**Product:** AC servo motor, 1.3 kW, for machine feed axes

**Who needs it and why**
- Machine builders need a direct drive that positions smoothly, holds torque at standstill and drops onto their existing mounts.
- Mid-priced: cost counts, but not ahead of smooth running and life.
- We make 20,000 a year on our own lines and tooling.

**Performance**
- 8.34 N m rated, 23.3 N m peak; 1,500 rpm rated, 3,000 rpm maximum
- Amplifier: three-phase, 400 V class, 5.4 A continuous, 14 A peak
- Rotor inertia 15 to 25 kg cm²
- Position feedback: 20 bits a turn, absolute within the turn, serial, 5 V
- No holding brake

**Mounting and connections**
- Flange 130 mm square, pilot 110 h7 × 6 mm, four 9 mm holes on a 145 mm circle, for M8 socket screws on 16 mm washers
- Shaft 22 h6 × 40 mm, tip 58 mm from the mounting face; key 6 × 6 × 25 mm; M5 end thread, 12 mm deep
- Power: four-pin circular connector, shell size 18, with a dust cover. Feedback: ten-pin circular connector

**Limits**
- Length 235 mm at most, shaft included
- Inside the 130 mm square, except the power connector and its mount: up to 125 mm from the axis, covered
- 8 kg at most

**Loads and life**
- 686 N radial at the shaft tip together with 343 N axial, either way
- 15,000 h bearing life at 1,500 rpm under both

**Environment and service**
- Air to 40 °C, coolant splash; IP67 except where the shaft leaves
- Insulation class F
- The feedback unit can be changed without disturbing the motor's bearings

**Our shop**
- A drive-components maker with foundry, press, moulding, machining, grinding, winding, finishing and test departments. Outside suppliers cover forgings, sintered parts, gears, extrusions, electronics, springs, seals and catalogue parts.

The designer's answer:

## What the shaft and amplifier demand

The radial load acts at the tip, 68.5 mm ahead of the front bearing's middle. With 91.5 mm between bearings, the front one carries 686 × 160 / 91.5 = 1,200 N and the rear one 514 N. Axial load adds to the rear.

The amplifier sets the winding. At 14 A it must give 23.3 N m, so I need at least 1.66 N m/A. Its 400 V supply gives a link of about 566 V, which the motor's own voltage must stay under at 3,000 rpm.

## Getting the torque into 235 mm

| Choice | Taken | Alternative | Why it loses |
|---|---|---|---|
| Magnets | Neodymium on the rotor's surface | Ferrite | A third of the remanence needs about three times the 54 mm stack: some 320 mm overall |
| Winding | One coil per tooth, 12 slots, 8 poles | Distributed coils | They span 33 mm and cross each other at the ends: more length, copper and loss than coils that stand out 12 mm |
| Stator core | One-piece rings, needle wound | Separate teeth | More copper, but twelve joints disturb a 0.55 mm air gap |
| Frame | Extruded tube between two castings | Deep cast cup | 1.5° of draft over 63 mm leaves 1.6 mm a side to bore away, opening pores |
| Feedback | Optical disc | Magnet on the shaft end | One magnetic period must be split a million ways; 1,024 lines need only 1,024 steps each |

The stator is 120 mm across with an 83.6 mm bore. Each tooth has 60 turns of 0.85 mm wire, four coils in series a phase. Taking 0.9 T in the gap, net of the magnets' stagger, the constant is 1.5 × √2 × 2 × 240 × 0.866 × 0.9 × 0.0414 × 0.0532 = 1.75 N m/A. Rated torque then takes 4.8 A and peak torque 13.3 A before saturation.

At 3,000 rpm the line voltage peaks near 450 V. Below 57 turns the amplifier runs out of current; at 75 it has no voltage left. Sixty lies between. With enamel they fill 60 × 0.69 / 63 = 66% of the coil's section, and a 2.3 mm lane stays open for the needle.

## A rotor that is heavy enough and smooth

The 73.6 mm core gives 11 kg cm², the magnets 4.5, and shaft, rings and the rest about 2.5: 18 in all.

Twelve slots and eight poles cog every 15°. Two rows of magnets staggered by 7.5° cancel the main part of it; the rest is to be measured. One lamination serves both rows: its tab sits 3.75° off a magnet rib, and one pack is turned over.

At 3,000 rpm a magnet pulls outward with 0.0184 × 0.039 × 314² = 71 N. Eight of them put 90 N into an aramid band of 6.65 mm² section, or 14 MPa.

The C45 shaft sees 32 × 27,400 / (π × 22³) = 26 MPa in bending at its 22 mm step, and 11 MPa in torsion at peak torque. Trebled for the sharp corner, they combine to under 100 MPa, against a fatigue strength near 280 MPa.

## Keeping the gap even and the stator still

The frame goes over the stator at 160 °C with 0.2 mm of interference. At 100 °C, 0.09 mm is left, since aluminium grows more than steel. That is about 2.5 MPa on the seat, and 0.15 × 2.5 × π × 120 × 54 × 60 gives over 400 N m of grip against 23.3 N m at peak, so no pins are needed.

Shrinking stretches the tube. Its front end and both registers are therefore finished afterwards, located from the stator's bore. The brackets' spigots enter with 0.03 mm of play.

## Bearings, and where heat growth goes

- Rear: a 6204 locates the rotor between a shaft shoulder and circlip, and between bracket and retainer. The encoder end stays put.
- Front: a 6206 slides in its seat against a 120 N wave washer. Between the bearings the housing outgrows the shaft by about 0.07 mm when hot.

The retainer touches only the bearing's outer ring, so its four M4 screws get just 1.2 N m.

## Insulation and heat

Each slot has one unbroken 0.25 mm aramid liner, standing 3 mm out of both ends. A thicker moulded slot wall would cost copper room and block heat. Phase resistance is 0.0175 × 240 × 0.167 / 0.567 = 1.24 Ω; hot, the loss is 3 × 4.8² × 1.67 = 115 W. It leaves through the frame, the flange and the rear bracket's fins. I estimate 86 °C at the frame and 110 °C in the coils, to be tested. Holding rated torque at standstill can put 77 W of that loss into one phase; its hotter coils must be calculated before release.

## An encoder that tolerates runout

The disc has tracks of 1,024, 1,023 and 992 lines, whose phases give the angle at power-up. The unit has its own two bearings. Its hub sits on a 1:10 taper, which centres without play, and an M4 screw draws it on. A flat spring stops the housing from turning while yielding sideways.

The taper locks itself. With the M4 screw out, an M5 screw in the hub's thread pushes on a loose pin dropped into the shaft's hole and lifts the unit off.

## Materials and processes at 20,000 a year

| Pieces | Material | Process, and what it asks |
|---|---|---|
| Front flange, rear bracket, encoder cover, encoder housing | A380 | Die cast; draft, even walls, 0.5 mm stock on machined faces |
| Frame | 6063-T6 | Extruded, sawn, bored; ribs and screw ports run full length |
| Stator and rotor sheets | M400-50A, 0.5 mm | Stamped, bonded in packs |
| Shaft | C45 | Turned, keyways milled, seats ground |
| Bobbin halves | PPS-GF40 | Moulded; thin walls, 0.5° of draft |
| Balance rings | Brass C260 | Stamped, bored |
| Bearing retainer | S355 | Stamped, zinc plated |
| Encoder hub, spring | 303; 301 strip | Turned; stamped |
| Dust ring, dust cap | PBT-GF30; TPE | Moulded |
| Cover gasket | NBR | Die cut |
| Three circuit boards | FR4 | Etched, populated |

Bearings, magnets, wire, slot paper, connectors with their gaskets, O-rings, code disc and fasteners are bought.

## Leads and sealing

Three 1.3 mm² leads run from the power connector down its pedestal to a keyed plug on a ring-shaped connection board, which joins the coils in star. That board and the retainer wall them off from the rotor. Earth goes to its own screw on bare metal in the bracket. Five thin wires link the encoder to its connector.

O-rings of 1.5 mm cord are squeezed to 1.15 mm at the frame joints. Gaskets under the cover and connectors go from 1.0 to 0.8 mm.

## Assembly and service

1. Stack, insulate and wind the stator; solder on its connection board and varnish it; shrink on the frame and finish the registers.
2. Fit the rear bearing, retainer and wired connector in the open bracket. Plug in the phase leads with the bracket held 30 mm off, then close it.
3. Build and balance the rotor, lead it in from the front on a guide, and fit the circlip through the bracket's neck.
4. Close the front flange.
5. Set the preassembled encoder on its taper, store the magnet offset, and close the cover.

For an encoder change, only the cover comes off the housing, and the magnet offset is stored again. The front screws lie under the mounting face, so opening that end means taking the motor off the machine.

## Check against the brief

| Target | Verdict |
|---|---|
| 8.34 N m at 5.4 A | Estimated 4.8 A; thermal test needed |
| 23.3 N m at 14 A | Estimated 13.3 A; saturation to be tested |
| 3,000 rpm | 450 V against 566 V; torque at speed to be tested |
| Inertia 15 to 25 kg cm² | Met: about 18 |
| 20-bit absolute feedback | Provided; accuracy to be tested |
| Mounting, shaft and connectors | Met: pilot 109.98 × 6 mm, in h7; 9 mm holes on 145 mm, seats for 16 mm washers; shaft 21.99 × 40 mm, in h6, tip at 58 mm; key 6 × 6 × 25 mm; M5, 12 mm deep; shell 18 with four pins and cap; ten pins |
| Length 235 mm | Met: 211 |
| 130 mm square | Met: feedback connector ends 59.3 mm from the axis |
| Connector height 125 mm | Met: 110, with cap |
| Mass 8 kg | Met: 7.1 estimated |
| Bearing life 15,000 h | Met by calculation. Front: (19.5 / 1.2)³ million turns, 48,000 h. Rear, with 463 N axial: (12.7 / 1.03)³, about 20,000 h. Grease life to be tested |
| IP67; class F in 40 °C air | To be tested |
| Coolant splash | Not yet met at the shaft, which needs a lip seal |
| No holding brake | Met: none fitted |
| Encoder change | Met by layout: the 6204, retainer and circlip stay in place |
| Mid-range cost | Not costed; to be priced before release |

The weak spots stay open. Peak torque has only about 5% in hand for saturation: a field calculation must confirm it, or the stack grows into the 24 mm of spare length. No thermal switch is fitted, so the amplifier must guard the winding; the buyer has yet to confirm that it can, or a sensor joins the coils. The shaft passes through a 0.3 mm gap without a seal, open to coolant splash: the flange needs a lip seal on the 28 mm collar, in a deeper seat than its present 1.5 mm. Rotor sheets take their own strip, because our dies give one piece a stroke, and the stator's punched-out centres are scrap.

design.py (build123d, millimetres) builds the pieces and their assembly, and ends with product, the parts list, where each made piece names the folder of its shop programs. Its other words: bodies: what moves as one, the first standing still; joins: how the copies of a body hold; joints: a tree, each at 0 in the pose drawn; cables: drawn only; order: each copy with the way it comes from, and how far; show: about six seconds of the product at work; stands: false if it is held, hung or bolted down; mounted: what a wall, door or bench holds; part_of: the larger machine; in_place: wound, tied or threaded where it sits; carries: the load of its use; yearly: how many are made in a year; spec: the ratings, loads, sizes and flows of such a product; drives: what moves each axis; tolerances: datums, sizes and fits that matter, by piece. Part 1 of 3:

FILE: design.py
"""AC servo motor, 1.3 kW, 400 V, 130 mm flange: 12 slots, 8 poles, 20-bit optical encoder.

Round pieces are built about z, which points from the shaft's tip to the encoder; y is up.
A station is a distance behind the mounting face.
"""

import functools
import math

from build123d import *


# Castings
DRAFT = 1.5
CORE_DRAFT = 2
FIN_DRAFT = 1
STOCK = 0.5  # on faces that are machined
BLEND = 1
FIN_BLEND = 0.6
LEAD_IN = 0.5
EDGE = 0.3

# Fits and threads
BEARING_GRIP = 0.01  # k5 journals
BEARING_PLAY = 0.01  # H6 seats
SMALL_GRIP = 0.005  # k5 under the encoder's thin rings
BOND_PLAY = 0.02  # their outer rings are bonded while a wave washer holds them apart
SPIGOT_PLAY = 0.03  # js6 spigots in JS6 registers
GLUE_LINE = 0.03
PITCH = {2: 0.4, 2.5: 0.45, 3: 0.5, 4: 0.7, 5: 0.8, 6: 1}
CLEAR = {2: 2.2, 2.5: 2.9, 3: 3.4, 4: 4.5, 6: 6.6}
DRILL_POINT = 140

# Front flange: the standard 130 servo face, with a 110 h7 pilot and four holes on a circle of 145
SQUARE = 130
CORNER_R = 20
ACROSS_CORNERS = round(math.sqrt(2) * (SQUARE - 2 * CORNER_R) + 2 * CORNER_R, 1)
PLATE_T = 12
PLATE_EDGE = 0.6  # rounds its back and the blocks on it
FLANGE_PARTING = 8.5  # also the screw pockets' floor: the heads stay 0.9 under the mounting face
FLANGE_L = 18
BOLT_CIRCLE = 145
BOLT_HOLE = 9
PILOT_D = 110
PILOT_H = 6
RECESS_D = 100
RECESS_FLOOR = -1.5
RECESS_STEP = -4
NOSE_D = 62
NOSE_H = 5.5
SEAL_SEAT_D = 45
SEAL_SEAT_DEPTH = 1.5
SHAFT_HOLE = 28.6
POCKET_W = 12
CORNER_HOLE_AT = (57.5, -45)
CORNER_HOLE_D = 3
CORNER_HOLE_DEPTH = 3
FLANGE_FLOOR = 2.5
FRONT_HUB_D = 70
FRONT_RELIEF_D = 51  # clears the inner ring
FRONT_RELIEF = -1
FRONT_WEB_T = 4  # radial webs
FRONT_WEB_TOP = 6.5  # 3.8 clear of the coil ends
BACK_WALL = 2.3  # round the pockets that core the plate from behind
BACK_POCKET_D = 127.4
BACK_FLOOR = 5.5
BACK_CORNER = 0.9
BOLT_SEAT_D = 18  # DIN 974-1, for an M8 socket head on its ISO 7089 washer, at the plate's full thickness
SEAT_SLOT = (2.3, 8)  # cored between that seat and the neck: width, degrees

# Frame
FRAME_D = 127
FRAME_L = 63
RIB_AT = 33
RIB_W = 11.5
RIB_ROOT = 45
RIB_FIN_T = 1.7
RIB_GROOVE_W = (RIB_W - 3 * RIB_FIN_T) / 2
FLUTE = (0.8, 1.2)  # two rows of three along each screw rib: width, pitch
DEEP_GROOVE = 9
FRAME_SCREW_AT = (59, RIB_AT)
FRAME_SCREW = (6, 25)
KNURL = (40, 0.15)  # on its head: teeth, depth
FRAME_TAP = 16
FRONT_BORE = 118.6
STATOR_D = 120
REAR_BORE = 120.6  # the shrink fit stretches the frame, so both registers are finished after it, from the stator's bore
SPIGOT_L = 4
SPIGOT_ID = 114
REAR_SPIGOT_ID = 115.6
CORD = 1.5  # O-rings
GLAND_W = 2  # a recess in each end of the frame, which the ring enters with 0.5 to spare
GLAND_DEPTH = 1.15  # the joint face squeezes the ring by 23%
O_RING_STRETCH = 0.6  # keeps the ring on its spigot
LABEL = (36, 28, 0.15)
LABEL_AT = 30

# Rear bracket, from its joint with the frame
BRACKET_AT = FLANGE_L + FRAME_L
BAND_L = 4.5
LAND_W = 47
LUG_L = 11
CONE_L = 34
CONE_D = (124, 117.5)
FIN_PITCH = 6
FIN_ROWS = range(-6, 5)
FIN_T = 2.4
FIN_END = 33.6
FIN_CIRCLE = 124  # through the centres of the round tips
REAR_WALL = 4
REAR_FLOOR = CONE_L - REAR_WALL
REAR_ROOM_D = 112
REAR_HUB_D = 55
REAR_WEB_T = 3.1  # radial webs
REAR_WEB_TOP = 21
REAR_SHOULDER_D = 40
CLAMP_GAP = 0.3  # the bearing stands proud of its hub
NECK_D = 77
NECK_ID = 66.5
LIP_D = 69.8
LIP_H = 2
HUMP_W = 37
HUMP_TOP = 57
HUMP_WALL = 3.5
HUMP_ROOM = (-15, 13.5)  # its two sides
SADDLE_W = 41
SADDLE_TOP = 48
PEDESTAL_W = 34
PEDESTAL_TOP = 81.2
PEDESTAL_ROOM = 26.8  # clears the receptacle's barrel to its end
PEDESTAL_NOTCH = (2.5, 65)  # depth, and height of its upper edge
EARTH_AT = (-22, 36)
EARTH_BOSS_D = 10  # spot-faced and masked, so that the terminal lies on bare metal
EARTH_SPOT_D = 14
EARTH_ANGLE = 35
EARTH_SCREW = (4, 8)
EARTH_TAP = 7.5
MOUNT_R = 29  # bosses for the encoder spring
MOUNT_D = 7.5
MOUNT_H = 3
EAR_CORE_D = 4.5  # cored holes beside the cover's screws
EAR_CORE_END = 43
EAR_CORE_AT = [(0, 31.5, -22.5), (0, 36, -16), (90, 33.5, -17.5)]
PAD_CORES = [(-37.4, 7.5), (-37.4, -6)]

# Encoder cover, from its gasket's seat
BODY_L = 153
COVER_AT = 130
COVER_L = BODY_L - COVER_AT
COVER_D = 75.5
COVER_ID = 70.3
COVER_END = 2.5
COVER_RIM = 4
# two pairs of ears: turn, offset, width, height, and the screw's place
EARS = [(0, -20, 15, 42, (37, -22)), (90, -17, 11.5, 44, (39, -17))]
EAR_R = 2.5
COVER_SCREW = (3, 12)
COVER_TAP = 7.5
GASKET_T = 1
GASKET_GAP = 0.8  # squeezed by a fifth
GASKET_SEAT_D = 78.2  # outside it the cover's ears close on the bracket, metal to metal
NECK_END = COVER_AT - GASKET_GAP - BRACKET_AT
PAD_W = 24  # for the encoder receptacle on the far side
PAD_TOP = 41.5
PAD_INSIDE = 32
PAD_HOLE = 13.5

# Power receptacle: MIL-DTL-5015 box mount, shell 18, 1 1/8-18 UNEF, screws on a square of 27
POWER_FLANGE = (35, 3.2)
POWER_HOLES = 27
POWER_SHELL = (28.6, 22.2)
POWER_BARREL = (25.4, 11.5)
POWER_PIN_R = 6
POWER_CUP = (3.4, 14)
POWER_SCREW = (3, 12)
POWER_TAP = 8.5
CAP_D = 31.2
CAP_WALL = 1.7  # 3% tight on the receptacle's shell
CAP_H = 22.1
CAP_CROWN = 2
CAP_PIP = 0.8

SIGNAL_FLANGE = (22, 2)
SIGNAL_HOLES = 16
SIGNAL_SHELL = (15.9, 17)
SIGNAL_BARREL = (12.5, 6)
SIGNAL_PIN_R = 3.8
SIGNAL_CUP = (1.2, 9)
SIGNAL_SCREW = (2.5, 8)
SIGNAL_TAP = 6

# Stator
SHEET = 0.5
SHEETS = 108
STACK_L = SHEET * SHEETS
STACK_AT = FLANGE_L + (FRAME_L - STACK_L) / 2
STACK_END = STACK_AT + STACK_L
SHRINK_FIT = 0.2  # the frame goes on at 160 C; at 100 C it still has 0.09, and holds over 400 N m
STACK_NOTCH = 2.5  # for the keys of the fixtures that stack the sheets and clock them in the frame
SLOTS = 12
SLOT_ANGLE = 360 / SLOTS
STATOR_BORE = 83.6
TOOTH_W = 10
TOOTH_NECK = 43.8
TIP_W = 18.8
TIP_BACK = 42.1
YOKE_AT = 54
SLOT_FLOOR = 54.7
SLOT_CORNER = 0.3
PAPER_T = 0.25  # aramid slot liners and phase separators
CUFF = 3  # they stand this far out of the stack, and lap each other as far: the creepage to the iron
LANE = 2.3  # between coils, for the winding needle
BOBBIN_D = 112.6
BOBBIN_BORE = 84
BOBBIN_WALL = 1.5
BOBBIN_PLAY = 0.05
BOBBIN_DRAFT = 0.5
BRIDGE_R = 1.5
BRIDGE_H = CUFF + BRIDGE_R
CHEEK_W = 18.4
CHEEK_H = 10.5
RIM_H = 13.5
PEG = (1.8, 55.15, 4)  # size, radius, length
PEG_HOLE = 2
BOARD_PEG_TEETH = (0, 4, 7)  # uneven, so that the board fits one way only
WIRE_D = 0.85  # 0.94 at most over its grade 2 enamel
TURNS = 60  # they fill 66% of the coil's 63 mm2
TERMINAL_PIN = (1.2, 10)
PIN_AT = (41.1, 3)
PIN_DEPTH = 4
PIN_GRIP = 0.06
PIN_POST_D = 3.4
PIN_HOLE = 1.5
WRAP_H = 2
BOARD_T = 1.6
RING_BOARD_D = (72, 112)  # with the bearing retainer in its bore, it walls the leads off from the rotor
RING_BOARD_AT = STACK_END + RIM_H
PHASE_SOCKET = (15, 10, 7.2)
PHASE_SOCKET_R = 47
PHASE_SOCKET_ANGLE = -30  # far enough round for the plug to go in while the bracket stands 30 off
PHASE_PITCH = 5
PHASE_ROW = -2
PHASE_TAIL = (1.1, 3)
PHASE_HOLE = 1.4
PHASE_PLUG = (13.2, 14, 4.2, 1.6)  # width, length, height, height of its underside
PHASE_PLUG_IN = 7.5
LEAD_D = 2  # 1.3 mm2, PTFE

# Rotor
POLES = 8
STAGGER = 7.5
CORE_D = 73.6
CORE_RIB = (1.2, 0.9)
ROTOR_D = 82
CROWN_R = 21
MAGNET_W = 26.6  # 0.5 of play between the ribs
PACK_L = STACK_L / 2
MAGNET_L = PACK_L - 0.4
BAND_T = 0.25
SEAT_D = 36
CORE_GRIP = 0.04  # each pack of 54 bonded sheets is warmed to 180 C, and slides on
TAB_W = 5
TAB_PLAY = 0.06
TAB_DEPTH = 1.7
TAB_WAY_DEPTH = 2
BALANCE_D = 73  # stays under the magnets
BALANCE_T = 2.5
BALANCE_BORE = 35.95  # 0.09 tight, of which hot brass loses 0.03
BALANCE_HOLE = (4, 29)

# Bearings: bore, outside, width, corner
FRONT_BEARING = (30, 62, 16, 1)
REAR_BEARING = (20, 47, 14, 1)
SMALL_BEARING = (12, 21, 5, 0.3)
FRONT_BEARING_AT = 2.5
FRONT_SHOULDER = FRONT_BEARING_AT + FRONT_BEARING[2]
REAR_BEARING_AT = 95
REAR_BEARING_END = REAR_BEARING_AT + REAR_BEARING[2]
WAVE = (61.6, 52.3, 0.7, 2.8)  # outside, inside, sheet, working height; 4.5 high when free
SMALL_WAVE = (20.6, 18.2, 0.3, 2)  # 2.6 high when free
SPACER_D = (12.05, 14.8)
CIRCLIP = (19, 1.2, 1.3)  # DIN 471 20: groove, ring, slot
RETAINER_D = 70
RETAINER_T = 4
RETAINER_R = 28
RETAINER_SCREW = (4, 12)
RETAINER_TAP = 9
RETAINER_PEG = (4, 2)  # half sheared; two of them centre and clock it
RETAINER_PEG_HOLE = (4.3, 11)
BOSS_CORE = (4.5, 6.5)
RETAINER_BOSS_D = 9

# Shaft: a 22 h6 end with a DIN 6885 key
SHAFT_TIP = -58
END_D = 22
END_L = 40
COLLAR_D = 28
JOURNAL_AT = 1.5
STOP_D = 39.5  # the stack's shoulder
STOP_L = 4
STOP_END = STACK_END + STOP_L
WAIST_AT = STOP_END + BALANCE_T + LEAD_IN
WAIST_D = 26
STUB_D = 9
STUB_TAPER = 1 / 10  # centres the encoder's hub without play, and holds it while its screw is tightened
STUB_AT = 114
STUB_L = 7
KEY = (6, 25)
KEY_AT = -55.5
KEY_DEPTH = 3.5
KEYWAY_W = 5.97  # P9, tight on the key
END_THREAD = (5, 12)
STUB_TAP = 10.5
CENTRE_HOLES = (6.2, 5)  # 60 degree countersinks at the tip and the stub

# Encoder
SPRING_AT = BRACKET_AT + CONE_L + MOUNT_H
SPRING_T = 0.3
SPRING_BORE = 16
SPRING_PAD = 6.4
SPRING_ARM = 0.8  # 37 to 55 N/mm radially, and 1800 N m/rad in turning
SPRING_SLOT = 1.5
SPRING_ARMS_AT = 22.5  # the pair that leads to the bracket
SPRING_REACH = (15, 17)  # of that pair, and of the pair that leads to the housing
SPRING_SCREW = (3, 6)
SPRING_TAP = 6.5
HOUSING_AT = SPRING_AT + SPRING_T
HOUSING_L = 14
HOUSING_END = HOUSING_AT + HOUSING_L
HOUSING_D = 47
HOUSING_PLATE = 3
HOUSING_HUB_D = 26
HOUSING_HUB_AT = 1
HOUSING_LIP_D = 19
FOOT_R = 19.6
FOOT_D = 6.2
FOOT_RIB = 3
POST_R = 19.6
POST_D = 5.8
POST_L = 7
POST_ANGLES = (30, 150, 270)
BOARD_SCREW = (3, 18)
BOARD_HOLE = 3.2
HUB_SHOULDER = (14.5, 1.2)
HUB_FLANGE = (18, 1.6)
HUB_SPIGOT_L = 1.6
HUB_AT = STUB_AT + 0.5
HUB_BORE_L = 7.5
HUB_BEARINGS_END = HOUSING_END - HUB_AT
HUB_DISC_SEAT = HUB_BEARINGS_END + HUB_SHOULDER[1] + HUB_FLANGE[1]
HUB_L = HUB_DISC_SEAT + HUB_SPIGOT_L
CENTRE_SCREW = (4, 25)
BACK_OFF = (5, 7)  # a thread in the hub that the centre screw passes: an M5 screw on a pin in the shaft's hole lifts the encoder off its taper
DISC = (10, 32, 1)
DISC_FLOAT = 0.25  # room to centre its pattern optically, on the hub's own bearings, before the bond is cured
TRACK_R = 14  # the middle one of three, whose phases give the angle at power-up
ARRAY_W = 4
READ_GAP = 0.5  # reticle to disc; it stays open with narrow bearings and a thick board
RING_WALL = 1.4
RING_DRAFT = 0.8
RING_ID = 47.5
RING_SKIRT = 1.5
RING_H = 10
SHELF_W = 19
SHELF_T = 1.5
EMITTER = (4.7, 5.4, 0.4, 5.5)  # TO-46 with a lens: can, rim, rim's height, length
EMITTER_LENS = (4, 1.2)
EMITTER_TUBE = (7.6, 4.5)
EMITTER_PITCH = 2.54
EMITTER_HOLE = 0.7
MAIN_BOARD_AT = HOUSING_END + RING_H
MAIN_BOARD_BORE = 8
DETECTOR_T = 1
DETECTOR_W = 25
DETECTOR_FROM = 11
DETECTOR_R = 23
DETECTOR_SCREW_AT = (9.5, 16.8)
DETECTOR_SCREW = (2, 4)
STRIP_AT = 19.8
STRIP_PINS = 10
STRIP_PITCH = 1.27
STRIP_HOLE = 0.65
STRIP_RELIEF = (14, 3, 1.4)  # keeps the housing off the pins' solder joints
SOCKET = (9.5, 4.1, 4.3)  # JST GH, five ways, side entry
SOCKET_R = 20.1
SOCKET_ANGLE = 330
PLUG = (7.5, 5.7, 2.8, 0.6)
PLUG_IN = 3.2
PLUG_GRIP = 0.03
PLUG_PITCH = 1.25
SIGNAL_WIRE_D = 0.9

LOCK_WASHER = {3: (5.6, 1), 4: (7, 1.2), 6: (9.9, 1.6)}  # DIN 7980: outside, thickness
SOCKET_HEAD = {4: (7, 3), 6: (10, 5)}  # ISO 4762: head, key
PAN_HEAD = {2: (4, 1.6), 2.5: (5, 2.1), 3: (5.6, 2.4), 4: (8, 3.1)}  # ISO 7045: head, height
TERMINAL = (8, 0.8, 16, 3.9, 5)  # DIN 46234 4-2.5: palm, its thickness, length, tube, barrel

ON_BASE = (Align.CENTER, Align.CENTER, Align.MIN)


def polar(radius, angle):
    return radius * math.cos(math.radians(angle)), radius * math.sin(math.radians(angle))


def pinwheel(x, y):
    """A place on one side, and its copies on the other three."""
    return [(x, y), (-y, x), (-x, -y), (y, -x)]


def lean(depth, angle=DRAFT):
    return depth * math.tan(math.radians(angle))


def drill_depth(size, tapped):
    return round(tapped + 2.5 * PITCH[size], 1)


BOLTS = pinwheel(*polar(BOLT_CIRCLE / 2, 45))
FRAME_SCREWS = pinwheel(*FRAME_SCREW_AT)
COVER_SCREWS = [p for turn, *_, place in EARS for p in pinwheel(*place)[turn // 90::2]]
EAR_CORES = [p for turn, *place in EAR_CORE_AT for p in pinwheel(*place)[turn // 90::2]] + PAD_CORES
STACK_NOTCHES = pinwheel(*polar(STATOR_D / 2, 45))
RETAINER_SCREWS = pinwheel(*polar(RETAINER_R, 45))
POWER_SCREWS = pinwheel(POWER_HOLES / 2, POWER_HOLES / 2)
SIGNAL_SCREWS = pinwheel(SIGNAL_HOLES / 2, SIGNAL_HOLES / 2)
MOUNTS = [(0, MOUNT_R), (0, -MOUNT_R)]
FEET = [(FOOT_R, 0), (-FOOT_R, 0)]
POSTS = [polar(POST_R, a) for a in POST_ANGLES]
DETECTOR_SCREWS = [(side * DETECTOR_SCREW_AT[0], DETECTOR_SCREW_AT[1]) for side in (-1, 1)]
STRIP = [((k - (STRIP_PINS - 1) / 2) * STRIP_PITCH, STRIP_AT) for k in range(STRIP_PINS)]
TOOTH_ANGLES = [90 + (k + 0.5) * SLOT_ANGLE for k in range(SLOTS)]
FIRST_TOOTH = TOOTH_ANGLES[0]
TERMINAL_PINS = [Location((0, 0), a) * Pos(PIN_AT[0], side * PIN_AT[1]) for a in TOOTH_ANGLES for side in (-1, 1)]
PHASE_SOCKET_SEAT = Location(polar(PHASE_SOCKET_R, PHASE_SOCKET_ANGLE), PHASE_SOCKET_ANGLE)
PHASE_PINS = [(k * PHASE_PITCH, PHASE_ROW) for k in (1, 0, -1)]  # U, V, W
PEDESTAL_PLANE = Plane((0, PEDESTAL_TOP, PEDESTAL_W / 2), x_dir=(1, 0, 0), z_dir=(0, 1, 0))
PAD_PLANE = Plane((-PAD_TOP, 0, COVER_L / 2), x_dir=(0, 0, 1), z_dir=(-1, 0, 0))


def outline(points, plane=Plane.XY):
    """A sketch through (x, y) or (x, y, corner radius)."""
    with BuildSketch(plane) as sketch:
        Polygon(*[p[:2] for p in points], align=None)
        for x, y, radius in (p for p in points if len(p) == 3):
            fillet(sketch.vertices().sort_by_distance((x, y, 0))[0], radius)
    return sketch.sketch


def section(points):
    """Half a round piece, through (radius, z)."""
    return outline(points, Plane.XZ)


def cast_block(x0, x1, y0, y1, z0, z1, corner=1, edge=0.5, angle=DRAFT):
    """A rounded block that narrows from z0 to z1."""
    with BuildPart() as block:
        with BuildSketch(Plane.XY.offset(z0)):
            with Locations(((x0 + x1) / 2, (y0 + y1) / 2)):
                RectangleRounded(x1 - x0, y1 - y0, corner)
        extrude(amount=abs(z1 - z0))
        draft(block.faces().sort_by(Axis.Z)[1:-1], Plane.XY.offset(z0), angle)
        if edge:
            fillet(block.edges().group_by(Axis.Z)[-1], edge)
        if z1 < z0:
            mirror(about=Plane.XY.offset(z0), mode=Mode.REPLACE)
    return block.part


def cast_pin(d, z0, z1, angle=CORE_DRAFT):
    """A boss or core pin, d across at z0, that narrows toward z1."""
    with BuildPart() as pin:
        revolve(section([(0, z0), (d / 2, z0), (d / 2 - lean(abs(z1 - z0), angle), z1), (0, z1)]), Axis.Z)
    return pin.part


def tapped_hole(size, tapped):
    """A blind thread below z = 0, with its tap drill's hole."""
    core, depth = (size - PITCH[size]) / 2, drill_depth(size, tapped)
    with BuildPart() as hole:
        revolve(section([(0, 0), (size / 2, 0), (size / 2, -tapped), (core, -tapped), (core, -depth), (0, -depth - lean(core, 90 - DRILL_POINT / 2))]), Axis.Z)
    return hole.part


def spigot_profile(bore, face, way):
    """From the joint face to the tip of a spigot that points along way."""
    r = (bore - SPIGOT_PLAY) / 2
    return [(r, face), (r, face + way * (SPIGOT_L - LEAD_IN)), (r - LEAD_IN, face + way * SPIGOT_L)]


def gland_profile(bore, face, way):
    """From an end of the frame over the O-ring's recess into the register, which runs along way."""
    r = bore / 2
    return [(r + GLAND_W, face), (r + GLAND_W, face + way * GLAND_DEPTH), (r + EDGE, face + way * GLAND_DEPTH), (r, face + way * (GLAND_DEPTH + LEAD_IN))]


# ---------------------------------------------------------------- housing

FRONT_SEAT_R = (FRONT_BEARING[1] + BEARING_PLAY) / 2
WAVE_SEAT = FRONT_BEARING_AT - WAVE[3]
FLANGE_FACE = [(PILOT_D / 2 - LEAD_IN, -PILOT_H), (PILOT_D / 2 - 0.01, LEAD_IN - PILOT_H), (PILOT_D / 2 - 0.01, 0), (ACROSS_CORNERS / 2 + 1, 0)]
FLANGE_BORE = [(FRONT_SEAT_R + LEAD_IN, FRONT_SHOULDER), (FRONT_SEAT_R, FRONT_SHOULDER - LEAD_IN), (FRONT_SEAT_R, WAVE_SEAT), (FRONT_RELIEF_D / 2, WAVE_SEAT),
               (FRONT_RELIEF_D / 2, FRONT_RELIEF), (SHAFT_HOLE / 2, FRONT_RELIEF), (SHAFT_HOLE / 2, -NOSE_H)]


def flange_plate(z1):
    """The square with its round corners, drafted from the parting line to z1."""
    return cast_block(-SQUARE / 2, SQUARE / 2, -SQUARE / 2, SQUARE / 2, FLANGE_PARTING, z1, CORNER_R, 0, FIN_DRAFT)


def flange_rib():
    """A block on the neck that continues one of the frame's ribs."""
    top, root, foot = RIB_W / 2 - lean(STOCK), RIB_W / 2 + lean(FLANGE_L - PLATE_T), RIB_W / 2 + 3
    side = [(foot, FLANGE_PARTING), (foot, PLATE_T), (root, PLATE_T, 2), (top, FLANGE_L + STOCK)]
    with BuildPart() as rib:
        extrude(outline([*side, *[(-p[0], *p[1:]) for p in side[::-1]]], Plane.YZ.offset(RIB_ROOT)), amount=SQUARE / 2 + 1 - RIB_ROOT)
    return rib.part


def back_pocket(y0, y1, top):
    """Cores the plate from behind, between its rim, the neck and a bolt's seat."""
    inside = SQUARE / 2 - BACK_WALL
    with BuildPart() as pocket:
        with BuildSketch(Plane.XY.offset(top)):
            RectangleRounded(2 * inside, 2 * inside, CORNER_R - BACK_WALL)
            with Locations((RIB_AT + RIB_W / 2 + BACK_WALL, y0)):
                Rectangle(inside, y1 - y0, align=Align.MIN, mode=Mode.INTERSECT)
            Circle(BACK_POCKET_D / 2, mode=Mode.SUBTRACT)
            with PolarLocations((BOLT_CIRCLE + BOLT_SEAT_D) / 2, 1, 45):
                SlotCenterToCenter(BOLT_SEAT_D, BOLT_SEAT_D, mode=Mode.SUBTRACT)
            offset(amount=-BACK_CORNER)
            offset(amount=BACK_CORNER)
        extrude(amount=BACK_FLOOR - top, taper=3)
    return pocket.part


def seat_slot(top):
    """Keeps the casting thin where a bolt's seat meets the neck."""
    width, span = SEAT_SLOT
    with BuildPart() as slot:
        with BuildSketch(Plane.XY.offset(top)):
            with BuildLine(mode=Mode.PRIVATE) as middle:
                CenterArc((0, 0), (BACK_POCKET_D + width) / 2, 45 - span / 2, span)
            SlotArc(middle.edge(), width)
        extrude(amount=BACK_FLOOR - top, taper=3)
    return slot.part


def back_pockets():
    """On each side: beside both ribs, in the block under the frame's three fins, and round the bolt's seat in the corner."""
    near, far, top = RIB_AT - RIB_W / 2, RIB_AT + RIB_W / 2, PLATE_T + BLEND
    side = [back_pocket(0, near - BACK_WALL, top), back_pocket(BACK_WALL - near, 0, top), back_pocket(BACK_WALL - far, -BACK_WALL - near, FLANGE_L + STOCK), back_pocket(far + BACK_WALL, SQUARE / 2, top)]
    return [Rot(0, 0, turn) * pocket for turn in range(0, 360, 90) for pocket in (*side, seat_slot(top))]


@functools.cache
def flange_casting():
    neck, tip, nose = FLANGE_L + STOCK, FLANGE_L + SPIGOT_L + STOCK, -PILOT_H - STOCK
    hub_end = FRONT_SHOULDER + STOCK
    with BuildPart() as casting:
        revolve(section([(0, FLANGE_PARTING), (ACROSS_CORNERS / 2 + 1, FLANGE_PARTING), (ACROSS_CORNERS / 2 + 1, PLATE_T), (FRAME_D / 2 + lean(neck - PLATE_T), PLATE_T, PLATE_EDGE), (FRAME_D / 2, neck),
                         (FRONT_BORE / 2 + STOCK + lean(SPIGOT_L), neck), (FRONT_BORE / 2 + STOCK, tip), (0, tip)]), Axis.Z)
        with PolarLocations(0, 4), Locations((0, RIB_AT), (0, -RIB_AT)):
            add(flange_rib())
        add(flange_plate(tip + 1), mode=Mode.INTERSECT)
        rim = [face for face in casting.faces() if face.bounding_box().min.Z < PLATE_T - 1 < face.bounding_box().max.Z]
        fillet([e for face in rim for e in face.edges() if PLATE_T - 0.01 < e.center().Z < FLANGE_L], PLATE_EDGE)
        add(flange_plate(-STOCK))
        add(cast_pin(PILOT_D + 2 * (STOCK + lean(PILOT_H)), -STOCK, nose))
        revolve(section([(0, nose), (RECESS_D / 2, nose), (RECESS_D / 2 - 0.4, RECESS_FLOOR, 1.5), (FRONT_HUB_D / 2 + 5, RECESS_FLOOR, 3), (FRONT_HUB_D / 2 + 1, RECESS_STEP, 3),
                         (NOSE_D / 2 + 0.2, RECESS_STEP, 0.8), (NOSE_D / 2, -NOSE_H - STOCK), (0, -NOSE_H - STOCK)]), Axis.Z, mode=Mode.SUBTRACT)
        # room for the coil ends, and the cored bearing seat
        seat, shaft = FRONT_SEAT_R - STOCK, SHAFT_HOLE / 2 - STOCK
        revolve(section([(0, tip), (SPIGOT_ID / 2 + 0.2, tip), (SPIGOT_ID / 2 + 0.2 - lean(tip - FLANGE_FLOOR, CORE_DRAFT), FLANGE_FLOOR, 3), (FRONT_HUB_D / 2 + lean(hub_end - FLANGE_FLOOR, CORE_DRAFT), FLANGE_FLOOR, 2),
                         (FRONT_HUB_D / 2, hub_end), (seat, hub_end), (seat - lean(hub_end - WAVE_SEAT), WAVE_SEAT + STOCK), (shaft - 0.3, WAVE_SEAT + STOCK), (shaft, nose), (0, nose)]), Axis.Z, mode=Mode.SUBTRACT)
        with PolarLocations(0, 8):
            add(cast_block(FRONT_HUB_D / 2 - 1, SPIGOT_ID / 2 + 1, -FRONT_WEB_T / 2, FRONT_WEB_T / 2, FLANGE_FLOOR - 1, FRONT_WEB_TOP, edge=1.2, angle=3))
        fillet(casting.edges(Select.NEW), BLEND)
        with PolarLocations(0, 4):
            x, y = FRAME_SCREW_AT
            add(cast_block(x - POCKET_W / 2 - 0.3, SQUARE / 2 + POCKET_W, y - POCKET_W / 2 - 0.3, y + POCKET_W / 2 + 0.3, -STOCK, FLANGE_PARTING, POCKET_W / 2 + 0.2, 0, CORE_DRAFT), mode=Mode.SUBTRACT)
        with Locations(*pinwheel(*CORNER_HOLE_AT)):
            add(cast_pin(CORNER_HOLE_D + 0.1, -STOCK, CORNER_HOLE_DEPTH, 3), mode=Mode.SUBTRACT)
        with Locations(*BOLTS):
            add(cast_pin(BOLT_HOLE - STOCK, -STOCK, PLATE_T), mode=Mode.SUBTRACT)
        with Locations(*FRAME_SCREWS):
            add(cast_pin(CLEAR[6] + 2 * lean(neck - FLANGE_PARTING, CORE_DRAFT), neck, FLANGE_PARTING), mode=Mode.SUBTRACT)
        add(back_pockets(), mode=Mode.SUBTRACT)
    return casting.part


def make_front_flange():
    far, rear, front = ACROSS_CORNERS / 2 + 1, FLANGE_L + SPIGOT_L, -PILOT_H - 2
    with BuildPart() as flange:
        add(flange_casting())
        revolve(section([(0, SEAL_SEAT_DEPTH - NOSE_H), (SEAL_SEAT_D / 2, SEAL_SEAT_DEPTH - NOSE_H), (SEAL_SEAT_D / 2, -NOSE_H), (FRONT_HUB_D / 2, -NOSE_H), (FRONT_HUB_D / 2, -PILOT_H),
                         *FLANGE_FACE, (far, front), (0, front)]), Axis.Z, mode=Mode.SUBTRACT)
        revolve(section([(far, rear + 2), (far, FLANGE_L), *spigot_profile(FRONT_BORE, FLANGE_L, 1), (FRONT_HUB_D / 2 + 1, rear), (FRONT_HUB_D / 2 + 1, FRONT_SHOULDER),
                         *FLANGE_BORE, (0, -NOSE_H), (0, rear + 2)]), Axis.Z, mode=Mode.SUBTRACT)
        with Locations(*BOLTS):
            Hole(BOLT_HOLE / 2)
    return flange.part


FRAME_SHOULDER = STACK_AT - FLANGE_L
FRAME_STEP = STACK_END - FLANGE_L
FRAME_FRONT = gland_profile(FRONT_BORE, 0, 1)
FRAME_REAR = [*gland_profile(REAR_BORE, FRAME_L, -1), (REAR_BORE / 2, FRAME_STEP + LEAD_IN), (STATOR_D / 2, FRAME_STEP), (STATOR_D / 2, FRAME_SHOULDER)]


def frame_section():
    """The extrusion. Each side has a rib with a screw port and a rib of three fins."""
    pitch = RIB_GROOVE_W + RIB_FIN_T
    with BuildSketch() as profile:
        Circle(FRAME_D / 2)
        with PolarLocations(0, 4), Locations((SQUARE / 2, RIB_AT), (SQUARE / 2, -RIB_AT)):
            Rectangle(SQUARE / 2 - RIB_ROOT, RIB_W, align=(Align.MAX, Align.CENTER))
        fillet([v for v in profile.vertices() if abs(math.hypot(v.X, v.Y) - FRAME_D / 2) < 0.01 and min(abs(v.X), abs(v.Y)) > 1], 0.8)
        with PolarLocations(0, 4), Locations((SQUARE / 2, -RIB_AT)), GridLocations(0, pitch, 1, 2):
            RectangleRounded(2 * DEEP_GROOVE, RIB_GROOVE_W, 1.5, mode=Mode.SUBTRACT)
        fillet([v for v in profile.vertices() if abs(max(abs(v.X), abs(v.Y)) - SQUARE / 2) < 0.01], 0.45)
        with PolarLocations(0, 4), Locations((SQUARE / 2, RIB_AT)), GridLocations(0, pitch, 1, 2), GridLocations(0, FLUTE[1], 1, 3):
            Circle(FLUTE[0] / 2, mode=Mode.SUBTRACT)
        Circle(FRONT_BORE / 2 - STOCK, mode=Mode.SUBTRACT)
        with Locations(*FRAME_SCREWS):
            Circle((FRAME_SCREW[0] - PITCH[FRAME_SCREW[0]]) / 2, mode=Mode.SUBTRACT)
    return profile.sketch


def make_frame():
    with BuildPart() as frame:
        extrude(frame_section(), amount=FRAME_L)
        revolve(section([(0, FRAME_L), *FRAME_REAR, (FRONT_BORE / 2, FRAME_SHOULDER), *FRAME_FRONT[::-1], (0, 0)]), Axis.Z, mode=Mode.SUBTRACT)
        with Locations(*FRAME_SCREWS), Locations((0, 0, 0), (0, 0, FRAME_L - FRAME_TAP)):
            Cylinder(FRAME_SCREW[0] / 2, FRAME_TAP, align=ON_BASE, mode=Mode.SUBTRACT)
    return frame.part


REAR_SEAT_R = (REAR_BEARING[1] + BEARING_PLAY) / 2
REAR_HUB_FACE = REAR_BEARING_AT - BRACKET_AT + CLAMP_GAP
REAR_SHOULDER = REAR_BEARING_END - BRACKET_AT
BRACKET_BORE = [(REAR_SEAT_R + LEAD_IN, REAR_HUB_FACE), (REAR_SEAT_R, REAR_HUB_FACE + LEAD_IN), (REAR_SEAT_R, REAR_SHOULDER), (REAR_SHOULDER_D / 2, REAR_SHOULDER), (REAR_SHOULDER_D / 2, CONE_L)]
BRACKET_SWING = math.hypot(PEDESTAL_TOP, PEDESTAL_W / 2) + 3


def cooling_fin(row):
    y = row * FIN_PITCH
    tip = math.sqrt((FIN_CIRCLE / 2) ** 2 - y * y) + FIN_T / 2
    root = math.sqrt((CONE_D[1] / 2 - 2) ** 2 - y * y)
    with BuildPart() as fin:
        with BuildSketch(Plane.XY.offset(BAND_L - 1)):
            with Locations(((tip + root) / 2 - 1, y)):
                SlotOverall(tip - root + 2, FIN_T)
        extrude(amount=FIN_END - BAND_L + 1)
        draft(fin.faces().sort_by(Axis.Z)[1:-1], Plane.XY.offset(BAND_L - 1), FIN_DRAFT)
        fillet(fin.edges().group_by(Axis.Z)[-1], 0.5)
    return fin.part


def cover_joint(z0, z1, grow, edge):
    """The outline that bracket and cover share: a ring with four ears, a saddle and the receptacle's pad."""
    with BuildPart() as joint:
        add(cast_pin(NECK_D + 2 * grow, z0, z1, DRAFT))
        for turn, y, width, top, _ in EARS:
            with PolarLocations(0, 2, turn):
                add(cast_block(NECK_D / 4, top + grow, y - width / 2 - grow, y + width / 2 + grow, z0, z1, EAR_R, edge))
        add(cast_block(-SADDLE_W / 2 - grow, SADDLE_W / 2 + grow, NECK_D / 4, SADDLE_TOP + grow, z0, z1, 3, edge))
        add(cast_block(-PAD_TOP + STOCK - grow, -NECK_D / 4, -PAD_W / 2 + STOCK - grow, PAD_W / 2 + 2 * EAR_R, z0, z1, 1.5, edge))
    return joint.part


def pedestal():
    half, top = PEDESTAL_W / 2 + lean(PEDESTAL_W, FIN_DRAFT) - 0.1, PEDESTAL_TOP + STOCK + lean(PEDESTAL_W, FIN_DRAFT)
    depth, height = PEDESTAL_NOTCH
    with BuildPart() as block:
        add(cast_block(-half, half, CONE_D[1] / 2 - 8, top, -STOCK, PEDESTAL_W, 0.8, 0, FIN_DRAFT))
        fillet([e for e in block.edges().group_by(Axis.Z)[-1] if e.center().Y < top - 2 and abs(e.center().X) > half - 0.8], 0.15)
        extrude(outline([(0, PEDESTAL_W - depth), (height - depth, PEDESTAL_W - depth, 2), (height + 1, PEDESTAL_W + 1), (0, PEDESTAL_W + 1)], Plane.YZ), amount=PEDESTAL_W, both=True, mode=Mode.SUBTRACT)
    return block.part


def pedestal_room():
    """The leads' way up to the receptacle, between four screw bosses."""
    half, top, bottom = PEDESTAL_ROOM / 2, 2, REAR_ROOM_D / 2 - 6 - PEDESTAL_TOP
    with BuildPart() as room:
        add(cast_block(-half, half, -half, half, top, bottom, 2, 0, DRAFT))
        with Locations(*POWER_SCREWS):
            add(cast_pin(8 + 2 * lean(top - bottom), bottom, top, DRAFT), mode=Mode.SUBTRACT)
    return PEDESTAL_PLANE * room.part


def hump_room(grow=0):
    """Hollows the hump behind the pedestal, clear of the cover's screw."""
    x0, x1 = HUMP_ROOM
    return cast_block(x0 - grow, x1 + grow, NECK_ID / 2 + HUMP_WALL - grow, HUMP_TOP - HUMP_WALL - 1 + grow, REAR_FLOOR - 1, NECK_END - HUMP_WALL - 1 + grow, 3, 1, CORE_DRAFT)


@functools.cache
def bracket_casting():
    tip, neck_end, lip_end = -SPIGOT_L - STOCK, NECK_END + STOCK, NECK_END + LIP_H
    hub_end, rib0, rib1 = REAR_HUB_FACE - STOCK, RIB_AT - RIB_W / 2, RIB_AT + RIB_W / 2
    with BuildPart() as casting:
        revolve(section([(0, tip), (REAR_BORE / 2 + STOCK, tip), (REAR_BORE / 2 + STOCK + lean(SPIGOT_L), -STOCK), (FRAME_D / 2, -STOCK), (FRAME_D / 2 - lean(BAND_L + STOCK), BAND_L),
                         (CONE_D[0] / 2, BAND_L), (CONE_D[1] / 2, CONE_L, 1), (0, CONE_L)]), Axis.Z)
        with PolarLocations(0, 4):
            add(cast_block(RIB_ROOT, SQUARE / 2, -LAND_W / 2, LAND_W / 2, -STOCK, BAND_L, 0.8, 0))
            add(cast_block(RIB_ROOT, SQUARE / 2, -rib1, -rib0, -STOCK, BAND_L, 0.8, 0))
            add(cast_block(RIB_ROOT, SQUARE / 2, rib0, rib1, -STOCK, LUG_L, 1, 0.4))
        fins = {row: cooling_fin(row) for row in FIN_ROWS}
        add([Rot(0, 0, side) * fin for side in (0, 90, 180, 270) for row, fin in fins.items() if side != 90 or abs(row) * FIN_PITCH > PEDESTAL_W / 2 + FIN_T])
        fillet([e for e in casting.edges(Select.NEW) if e.bounding_box().max.Z > BAND_L + 0.1], FIN_BLEND)
        add(pedestal())
        add(cover_joint(CONE_L - 1, neck_end, lean(NECK_END - CONE_L + 1), 0))
        add(cast_pin(LIP_D + 2 * STOCK, neck_end, lip_end, 4))
        add(cast_block(-HUMP_W / 2, HUMP_W / 2, NECK_D / 2 - 2, HUMP_TOP, CONE_L - 1, NECK_END - STOCK, 5.5, 3.5))
        # room for the coil ends and leads, and the cored bearing seat
        seat, shoulder = REAR_SEAT_R - STOCK + 0.2, REAR_SHOULDER_D / 2 - STOCK
        revolve(section([(0, tip), (REAR_SPIGOT_ID / 2 + 0.2, tip), (REAR_ROOM_D / 2, REAR_FLOOR, 2), (REAR_HUB_D / 2 + lean(REAR_FLOOR - hub_end, CORE_DRAFT), REAR_FLOOR, 1.5), (REAR_HUB_D / 2, hub_end),
                         (seat, hub_end), (seat - lean(REAR_SHOULDER - hub_end, CORE_DRAFT), REAR_SHOULDER - STOCK), (shoulder, REAR_SHOULDER - STOCK), (shoulder - 0.3, CONE_L), (0, CONE_L)]), Axis.Z, mode=Mode.SUBTRACT)
        revolve(section([(0, CONE_L), (NECK_ID / 2 - lean(lip_end - CONE_L, CORE_DRAFT), CONE_L, 0.8), (NECK_ID / 2, lip_end), (0, lip_end)]), Axis.Z, mode=Mode.SUBTRACT)
        add(hump_room(), mode=Mode.SUBTRACT)
        add(pedestal_room(), mode=Mode.SUBTRACT)
        with PolarLocations(0, 4, 45):
            add(cast_block(RETAINER_R, REAR_ROOM_D / 2 + 2, -REAR_WEB_T / 2, REAR_WEB_T / 2, REAR_FLOOR + 1, REAR_WEB_TOP, edge=0.9, angle=3))
        fillet(casting.edges(Select.NEW), BLEND)
        with Locations(*RETAINER_SCREWS):
            add(cast_pin(RETAINER_BOSS_D + 1, REAR_FLOOR + 1, hub_end))
        with Locations(*MOUNTS):
            add(cast_pin(RETAINER_BOSS_D + 0.5, REAR_FLOOR + 1, hub_end))
            add(cast_pin(MOUNT_D + 1.5, CONE_L - 1, CONE_L + MOUNT_H, 4))
            add(cast_pin(RETAINER_PEG_HOLE[0] + 0.2, hub_end, hub_end + RETAINER_PEG_HOLE[1], 3), mode=Mode.SUBTRACT)
        with Locations(EARTH_AT):
            add(cast_pin(EARTH_BOSS_D, REAR_FLOOR + 1, REAR_WEB_TOP - STOCK, 3))
        with Locations(*EAR_CORES):
            add(cast_pin(EAR_CORE_D, REAR_FLOOR, EAR_CORE_END, 3), mode=Mode.SUBTRACT)
        with Locations(*RETAINER_SCREWS):
            add(cast_pin(BOSS_CORE[0], CONE_L, CONE_L - BOSS_CORE[1], 3), mode=Mode.SUBTRACT)
        with Locations(*FRAME_SCREWS):
            add(cast_pin(CLEAR[6] + 2 * lean(LUG_L + STOCK), -STOCK, LUG_L, DRAFT), mode=Mode.SUBTRACT)
    return casting.part


def make_rear_bracket():
    clear = RETAINER_D / 2
    with BuildPart() as bracket:
        add(bracket_casting())
        revolve(section([(BRACKET_SWING, -SPIGOT_L - 1), (BRACKET_SWING, 0), *spigot_profile(REAR_BORE, 0, -1), (clear, -SPIGOT_L), (clear, REAR_HUB_FACE), *BRACKET_BORE, (0, CONE_L), (0, -SPIGOT_L - 1)]), Axis.Z, mode=Mode.SUBTRACT)
        revolve(section([(LIP_D / 2, NECK_END), (HUMP_TOP, NECK_END), (HUMP_TOP, NECK_END + LIP_H), (LIP_D / 2 - EDGE, NECK_END + LIP_H), (LIP_D / 2, NECK_END + LIP_H - EDGE)]), Axis.Z, mode=Mode.SUBTRACT)
        with Locations(*[(x, y, NECK_END) for x, y in COVER_SCREWS]):
            add(tapped_hole(COVER_SCREW[0], COVER_TAP), mode=Mode.SUBTRACT)
        with Locations(*[(x, y, CONE_L + MOUNT_H) for x, y in MOUNTS]):
            add(tapped_hole(SPRING_SCREW[0], SPRING_TAP), mode=Mode.SUBTRACT)
        with Locations(*[Location((x, y, REAR_HUB_FACE), (180, 0, 0)) for x, y in RETAINER_SCREWS]):
            add(tapped_hole(RETAINER_SCREW[0], RETAINER_TAP), mode=Mode.SUBTRACT)
        with Locations(Location((*EARTH_AT, REAR_WEB_TOP), (180, 0, 0))):
            Cylinder(EARTH_SPOT_D / 2, 2 * STOCK, align=ON_BASE, mode=Mode.SUBTRACT)
            add(tapped_hole(EARTH_SCREW[0], EARTH_TAP), mode=Mode.SUBTRACT)
        with Locations(PEDESTAL_PLANE):
            Box(2 * PEDESTAL_W, 2 * PEDESTAL_W, 3, align=ON_BASE, mode=Mode.SUBTRACT)
            with Locations(*POWER_SCREWS):
                add(tapped_hole(POWER_SCREW[0], POWER_TAP), mode=Mode.SUBTRACT)
    return bracket.part


def cover_port():
    """The hole for the encoder receptacle."""
    return PAD_PLANE * cast_pin(PAD_HOLE + 0.8, 2, PAD_INSIDE - PAD_TOP - 5)


@functools.cache
def cover_casting():
    ceiling, skin = COVER_L - COVER_END, -GASKET_GAP - STOCK
    with BuildPart() as casting:
        add(cover_joint(skin, COVER_RIM, 0, 0.5))
        revolve(section([(0, COVER_RIM), (COVER_D / 2, COVER_RIM), (COVER_D / 2 - lean(COVER_L - COVER_RIM), COVER_L, 1.5), (0, COVER_L)]), Axis.Z)
        add(cast_block(-PAD_TOP - STOCK - lean(COVER_L, FIN_DRAFT), -NECK_D / 4, -PAD_W / 2, PAD_W / 2, skin, COVER_L, 1, 0, FIN_DRAFT))
        revolve(section([(0, skin), (COVER_ID / 2, skin), (COVER_ID / 2 - lean(ceiling - skin, CORE_DRAFT), ceiling, 1), (0, ceiling)]), Axis.Z, mode=Mode.SUBTRACT)
        add(cast_block(-COVER_ID / 2 - 1, -PAD_INSIDE + 0.5, -PAD_W / 2 + 0.5, PAD_W / 2 - 0.5, ceiling + 1, LIP_H - 0.4, 1, 0))  # backs the receptacle's threads
        add(cover_port(), mode=Mode.SUBTRACT)
        with Locations(*COVER_SCREWS):
            add(cast_pin(CLEAR[3] + 2 * lean(COVER_RIM - skin, CORE_DRAFT), skin, COVER_RIM), mode=Mode.SUBTRACT)
    return casting.part


def make_encoder_cover():
    with BuildPart() as cover:
        add(cover_casting())
        split(bisect_by=Plane.XY.offset(-GASKET_GAP), keep=Keep.TOP)
        Cylinder(GASKET_SEAT_D / 2, GASKET_T, align=(Align.CENTER, Align.CENTER, Align.MAX), mode=Mode.SUBTRACT)
        with Locations(PAD_PLANE):
            Box(2 * COVER_L, PAD_W, 3, align=ON_BASE, mode=Mode.SUBTRACT)
            with Locations(*SIGNAL_SCREWS):
                add(tapped_hole(SIGNAL_SCREW[0], SIGNAL_TAP), mode=Mode.SUBTRACT)
    return cover.part


def make_cover_gasket():
    with BuildPart() as gasket:
        Cylinder(NECK_D / 2, GASKET_T, align=ON_BASE)
        Hole(COVER_ID / 2)
    return gasket.part


def make_dust_cap():
    outer, inner, slim = CAP_D / 2, CAP_D / 2 - CAP_WALL, lean(CAP_H, BOBBIN_DRAFT)
    with BuildPart() as cap:
        revolve(section([(inner, LEAD_IN), (inner + LEAD_IN, 0), (outer, 0), (outer - slim, CAP_H, 4.5), (2.5, CAP_H + CAP_CROWN, 3), (0.6, CAP_H + CAP_CROWN + CAP_PIP), (0, CAP_H + CAP_CROWN + CAP_PIP),
                         (0, CAP_H + CAP_CROWN - 1.3), (inner - slim, CAP_H - CAP_WALL + 0.1, 2.8)]), Axis.Z)
    return cap.part


def make_rating_label():
    length, width, thick = LABEL
    with BuildPart() as label:
        Cylinder(FRAME_D / 2 + thick, length, align=ON_BASE)
        Cylinder(FRAME_D / 2, length, align=ON_BASE, mode=Mode.SUBTRACT)
        with BuildSketch(Plane.XZ):
            RectangleRounded(width, length, 1.5, align=(Align.CENTER, Align.MIN))
        extrude(amount=-FRAME_D, mode=Mode.INTERSECT)
    return label.part


# ---------------------------------------------------------------- stator

HALF_SLOT = math.radians(SLOT_ANGLE / 2)


def both_sides(points):
    """Points beside the tooth on the x axis, turned to lie in a slot about that axis, and then their mirror images."""
    side = [(p[0] * math.cos(HALF_SLOT) + p[1] * math.sin(HALF_SLOT), p[1] * math.cos(HALF_SLOT) - p[0] * math.sin(HALF_SLOT), *p[2:]) for p in points]
    return [*side, *[(p[0], -p[1], *p[2:]) for p in side[::-1]]]


def floor_corner(inset=0):
    """Where the yoke behind a tooth meets the slot's floor."""
    return YOKE_AT - inset, (SLOT_FLOOR - inset - (YOKE_AT - inset) * math.cos(HALF_SLOT)) / math.sin(HALF_SLOT)


def beside_middle(along, off):
    """A point along the slot's middle line and off to the tooth's side."""
    return along * math.cos(HALF_SLOT) + off * math.sin(HALF_SLOT), along * math.sin(HALF_SLOT) - off * math.cos(HALF_SLOT)


def lane_edge(x, lane=LANE):
    return x, x * math.tan(HALF_SLOT) - lane / 2 / math.cos(HALF_SLOT)


SPOOL_W = TOOTH_W + 2 * PAPER_T
COIL_EDGE = [lane_edge(TOOTH_NECK + PAPER_T), beside_middle(SLOT_FLOOR - PAPER_T, LANE / 2), floor_corner(PAPER_T)]
WING = COIL_EDGE[0][1]
SLOT_FLANK = [(TOOTH_NECK, TOOTH_W / 2, SLOT_CORNER), (YOKE_AT, TOOTH_W / 2, SLOT_CORNER), floor_corner()]
STATOR_SLOT = both_sides([(STATOR_BORE / 2 - 2.5, TIP_W / 2), (TIP_BACK, TIP_W / 2, SLOT_CORNER), *SLOT_FLANK])
PEG_HOLES = pinwheel(*polar(PEG[1], FIRST_TOOTH))

def make_stator_lamination():
    with BuildPart() as lamination:
        with BuildSketch():
            Circle((STATOR_D + SHRINK_FIT) / 2)
            Circle(STATOR_BORE / 2, mode=Mode.SUBTRACT)
            with PolarLocations(0, SLOTS):
                add(outline(STATOR_SLOT), mode=Mode.SUBTRACT)
            for places, d in ((STACK_NOTCHES, STACK_NOTCH), (PEG_HOLES, PEG_HOLE)):
                with Locations(*places):
                    Circle(d / 2, mode=Mode.SUBTRACT)
        extrude(amount=SHEET)
    return lamination.part


def make_slot_liner():
    """One folded sheet from tooth tip to tooth tip, for the slot on the x axis."""
    inside = [(TOOTH_NECK + PAPER_T, WING), (TOOTH_NECK + PAPER_T, SPOOL_W / 2), (YOKE_AT - PAPER_T, SPOOL_W / 2), floor_corner(PAPER_T)]
    with BuildPart() as liner:
        extrude(outline([*both_sides([(TOOTH_NECK, WING), *SLOT_FLANK]), *both_sides(inside)[::-1]]), amount=STACK_L + 2 * CUFF, dir=(0, 0, 1))
    return liner.part


def make_phase_separator():
    """A sheet folded double between two coils; its feet close the slot's mouth under the liner's wings."""
    under = TOOTH_NECK - PAPER_T
    foot = [(under, WING - CUFF), (TOOTH_NECK, WING - CUFF), lane_edge(TOOTH_NECK, 2 * PAPER_T), beside_middle(SLOT_FLOOR - PAPER_T, PAPER_T)]
    with BuildPart() as separator:
        extrude(outline([(under / math.cos(HALF_SLOT), 0), *both_sides(foot)]), amount=STACK_L + 2 * CUFF, dir=(0, 0, 1))
    return separator.part


def bobbin_bore():
    """Narrowest at the height of the cuffs, where the mould parts."""
    return cast_pin(BOBBIN_BORE + 2 * lean(CUFF + 1), -1, CUFF, DRAFT)


def bridge_hollow(grow=0):
    half = TOOTH_W / 2 - BOBBIN_WALL + grow
    return cast_block(TOOTH_NECK - grow, YOKE_AT + grow, -half, half, -1, BRIDGE_H - BOBBIN_WALL + grow, 0.8, 0.5, 1)


@functools.cache
def bobbin_ring():
    """Stands on an end of the stack at z = 0, inside the liners' cuffs: a rim on the yoke, and a bridge with a cheek on each tooth."""
    cheek, half = TOOTH_NECK - PAPER_T - BOBBIN_PLAY, TOOTH_W / 2 - BOBBIN_PLAY
    x, y = floor_corner(-BOBBIN_PLAY)
    room = [(Rot(0, 0, k * SLOT_ANGLE) * Pos(x, side * y)).position for k in range(SLOTS) for side in (-1, 1)]
    top = half - lean(BRIDGE_H, BOBBIN_DRAFT)
    with BuildPart() as ring:
        add(cast_pin(BOBBIN_D, 0, RIM_H, BOBBIN_DRAFT))
        extrude(outline([(p.X, p.Y) for p in room], Plane.XY.offset(RIM_H)), amount=-RIM_H, mode=Mode.SUBTRACT)
        draft([f for f in ring.faces().filter_by(GeomType.PLANE) if abs(f.normal_at().Z) < 0.5], Plane.XY, BOBBIN_DRAFT)
        with BuildPart(mode=Mode.PRIVATE) as tooth:
            add(cast_block(BOBBIN_BORE / 2 - 3, cheek, -CHEEK_W / 2, CHEEK_W / 2, 0, CHEEK_H, 0.5, 0, BOBBIN_DRAFT))
            extrude(outline([(-half, 0), (half, 0), (top, BRIDGE_H, BRIDGE_R), (-top, BRIDGE_H, BRIDGE_R)], Plane.YZ.offset(cheek - 0.5)), amount=YOKE_AT - cheek + 1)
        with PolarLocations(0, SLOTS):
            add(tooth.part)
            add(bridge_hollow(), mode=Mode.SUBTRACT)
        add(bobbin_bore(), mode=Mode.SUBTRACT)
        add(cast_pin(BOBBIN_BORE + 2 * lean(RIM_H - CUFF, BOBBIN_DRAFT), RIM_H, CUFF, BOBBIN_DRAFT), mode=Mode.SUBTRACT)
        with PolarLocations(PEG[1], 4):
            add(peg(0, -1))
    return ring.part


def peg(z, way):
    r, tip = PEG[0] / 2, PEG[0] / 2 - lean(PEG[2], BOBBIN_DRAFT)
    with BuildPart() as pin:
        revolve(section([(0, z), (r, z), (tip, z + way * (PEG[2] - 1)), (tip - EDGE, z + way * PEG[2]), (0, z + way * PEG[2])]), Axis.Z)
    return pin.part


def make_front_bobbin_half():
    with BuildPart() as bobbin:
        add(bobbin_ring())
    return bobbin.part


def make_rear_bobbin_half():
    """It has posts for the terminal pins, clear of the magnets' ends, and pegs that meet the board before the pins do."""
    places = [(PIN_AT[0], side * PIN_AT[1]) for side in (-1, 1)]
    with BuildPart() as bobbin:
        add(bobbin_ring())
        with PolarLocations(0, SLOTS), Locations(*places):
            add(cast_pin(PIN_POST_D, CUFF, CHEEK_H, BOBBIN_DRAFT))
            with Locations((0, 0, CHEEK_H)):
                CounterSinkHole((TERMINAL_PIN[0] - PIN_GRIP) / 2, TERMINAL_PIN[0] / 2 + 0.2, PIN_DEPTH)
        with Locations(*[polar(PEG[1], k * SLOT_ANGLE) for k in BOARD_PEG_TEETH]):
            add(peg(RIM_H, 1))
    return bobbin.part


def make_terminal_pin():
    with BuildPart() as pin:
        Cylinder(TERMINAL_PIN[0] / 2, TERMINAL_PIN[1], align=ON_BASE)
        chamfer(pin.edges().filter_by(GeomType.CIRCLE), EDGE)
    return pin.part


def make_coil():
    """Round the tooth on the x axis; the winder wraps each end round its pin."""
    inner, outer, wrap = COIL_EDGE[0][0], COIL_EDGE[-1][0], STACK_L + CHEEK_H + 0.1
    with BuildPart() as coil:
        for x, y in COIL_EDGE:
            build = y - SPOOL_W / 2
            with BuildSketch(Plane.YZ.offset(x)):
                with Locations((0, STACK_L / 2)):
                    RectangleRounded(SPOOL_W + 2 * build, STACK_L + 2 * (BRIDGE_H + build), BRIDGE_R + build)
        loft(ruled=True)
        with BuildSketch(Plane.YZ.offset(inner)):
            with Locations((0, STACK_L / 2)):
                RectangleRounded(SPOOL_W, STACK_L + 2 * BRIDGE_H, BRIDGE_R)
        extrude(amount=outer - inner, mode=Mode.SUBTRACT)
        with BuildSketch(Plane.YZ.offset(PIN_AT[0])):
            with Locations(*[(side * PIN_AT[1], wrap + WIRE_D / 2 + 0.1) for side in (-1, 1)]):
                Circle(WIRE_D / 2)
        extrude(amount=COIL_EDGE[1][0] - PIN_AT[0] - 1)
        with Locations(*[(PIN_AT[0], side * PIN_AT[1], wrap) for side in (-1, 1)]):
            Cylinder(TERMINAL_PIN[0] / 2 + WIRE_D, WRAP_H, align=ON_BASE)
            Cylinder(TERMINAL_PIN[0] / 2 + 0.01, WRAP_H, align=ON_BASE, mode=Mode.SUBTRACT)
    return coil.part


def make_connection_board():
    with BuildPart() as board:
        with BuildSketch():
            Circle(RING_BOARD_D[1] / 2)
            Circle(RING_BOARD_D[0] / 2, mode=Mode.SUBTRACT)
            for k in BOARD_PEG_TEETH:
                with PolarLocations(PEG[1] + PEG_HOLE, 1, FIRST_TOOTH + k * SLOT_ANGLE):
                    SlotCenterToCenter(2 * PEG_HOLE, PEG_HOLE, mode=Mode.SUBTRACT)
            with Locations(*TERMINAL_PINS):
                Circle(PIN_HOLE / 2, mode=Mode.SUBTRACT)
            with Locations(PHASE_SOCKET_SEAT), Locations(*PHASE_PINS):
                Circle(PHASE_HOLE / 2, mode=Mode.SUBTRACT)
        extrude(amount=BOARD_T)
    return board.part


# ---------------------------------------------------------------- rotor

SHAFT_END = STUB_AT + STUB_L
KEYWAY_END = KEY_AT + KEY[1]  # the centre of its round end
TAB_WAY_END = STACK_END - 0.1
# diameter, from, to
SHAFT_STEPS = [(END_D - 0.01, SHAFT_TIP, SHAFT_TIP + END_L), (COLLAR_D, SHAFT_TIP + END_L, JOURNAL_AT), (FRONT_BEARING[0] + BEARING_GRIP, JOURNAL_AT, FRONT_SHOULDER), (SEAT_D + CORE_GRIP, FRONT_SHOULDER, STACK_END),
               (STOP_D, STACK_END, STOP_END), (SEAT_D + CORE_GRIP, STOP_END, WAIST_AT), (WAIST_D, WAIST_AT, REAR_BEARING_AT), (REAR_BEARING[0] + BEARING_GRIP, REAR_BEARING_AT, STUB_AT)]


def on_taper(station):
    return (STUB_D - STUB_TAPER * (station - STUB_AT)) / 2


STUB = [(on_taper(STUB_AT), STUB_AT), (on_taper(SHAFT_END - LEAD_IN), SHAFT_END - LEAD_IN), (on_taper(SHAFT_END - LEAD_IN) - LEAD_IN, SHAFT_END)]


def shaft_profile(steps=SHAFT_STEPS):
    """The outline from the tip to the stub, with a lead-in on every step."""
    points = []
    for k, (d, z0, z1) in enumerate(steps):
        before, after = steps[k - 1][0] if k else 0, steps[k + 1][0] if k + 1 < len(steps) else 0
        points += [(d / 2 - LEAD_IN, z0), (d / 2, z0 + LEAD_IN)] if before < d else [(d / 2, z0)]
        points += [(d / 2, z1 - LEAD_IN), (d / 2 - LEAD_IN, z1)] if after < d else [(d / 2, z1)]
    return points
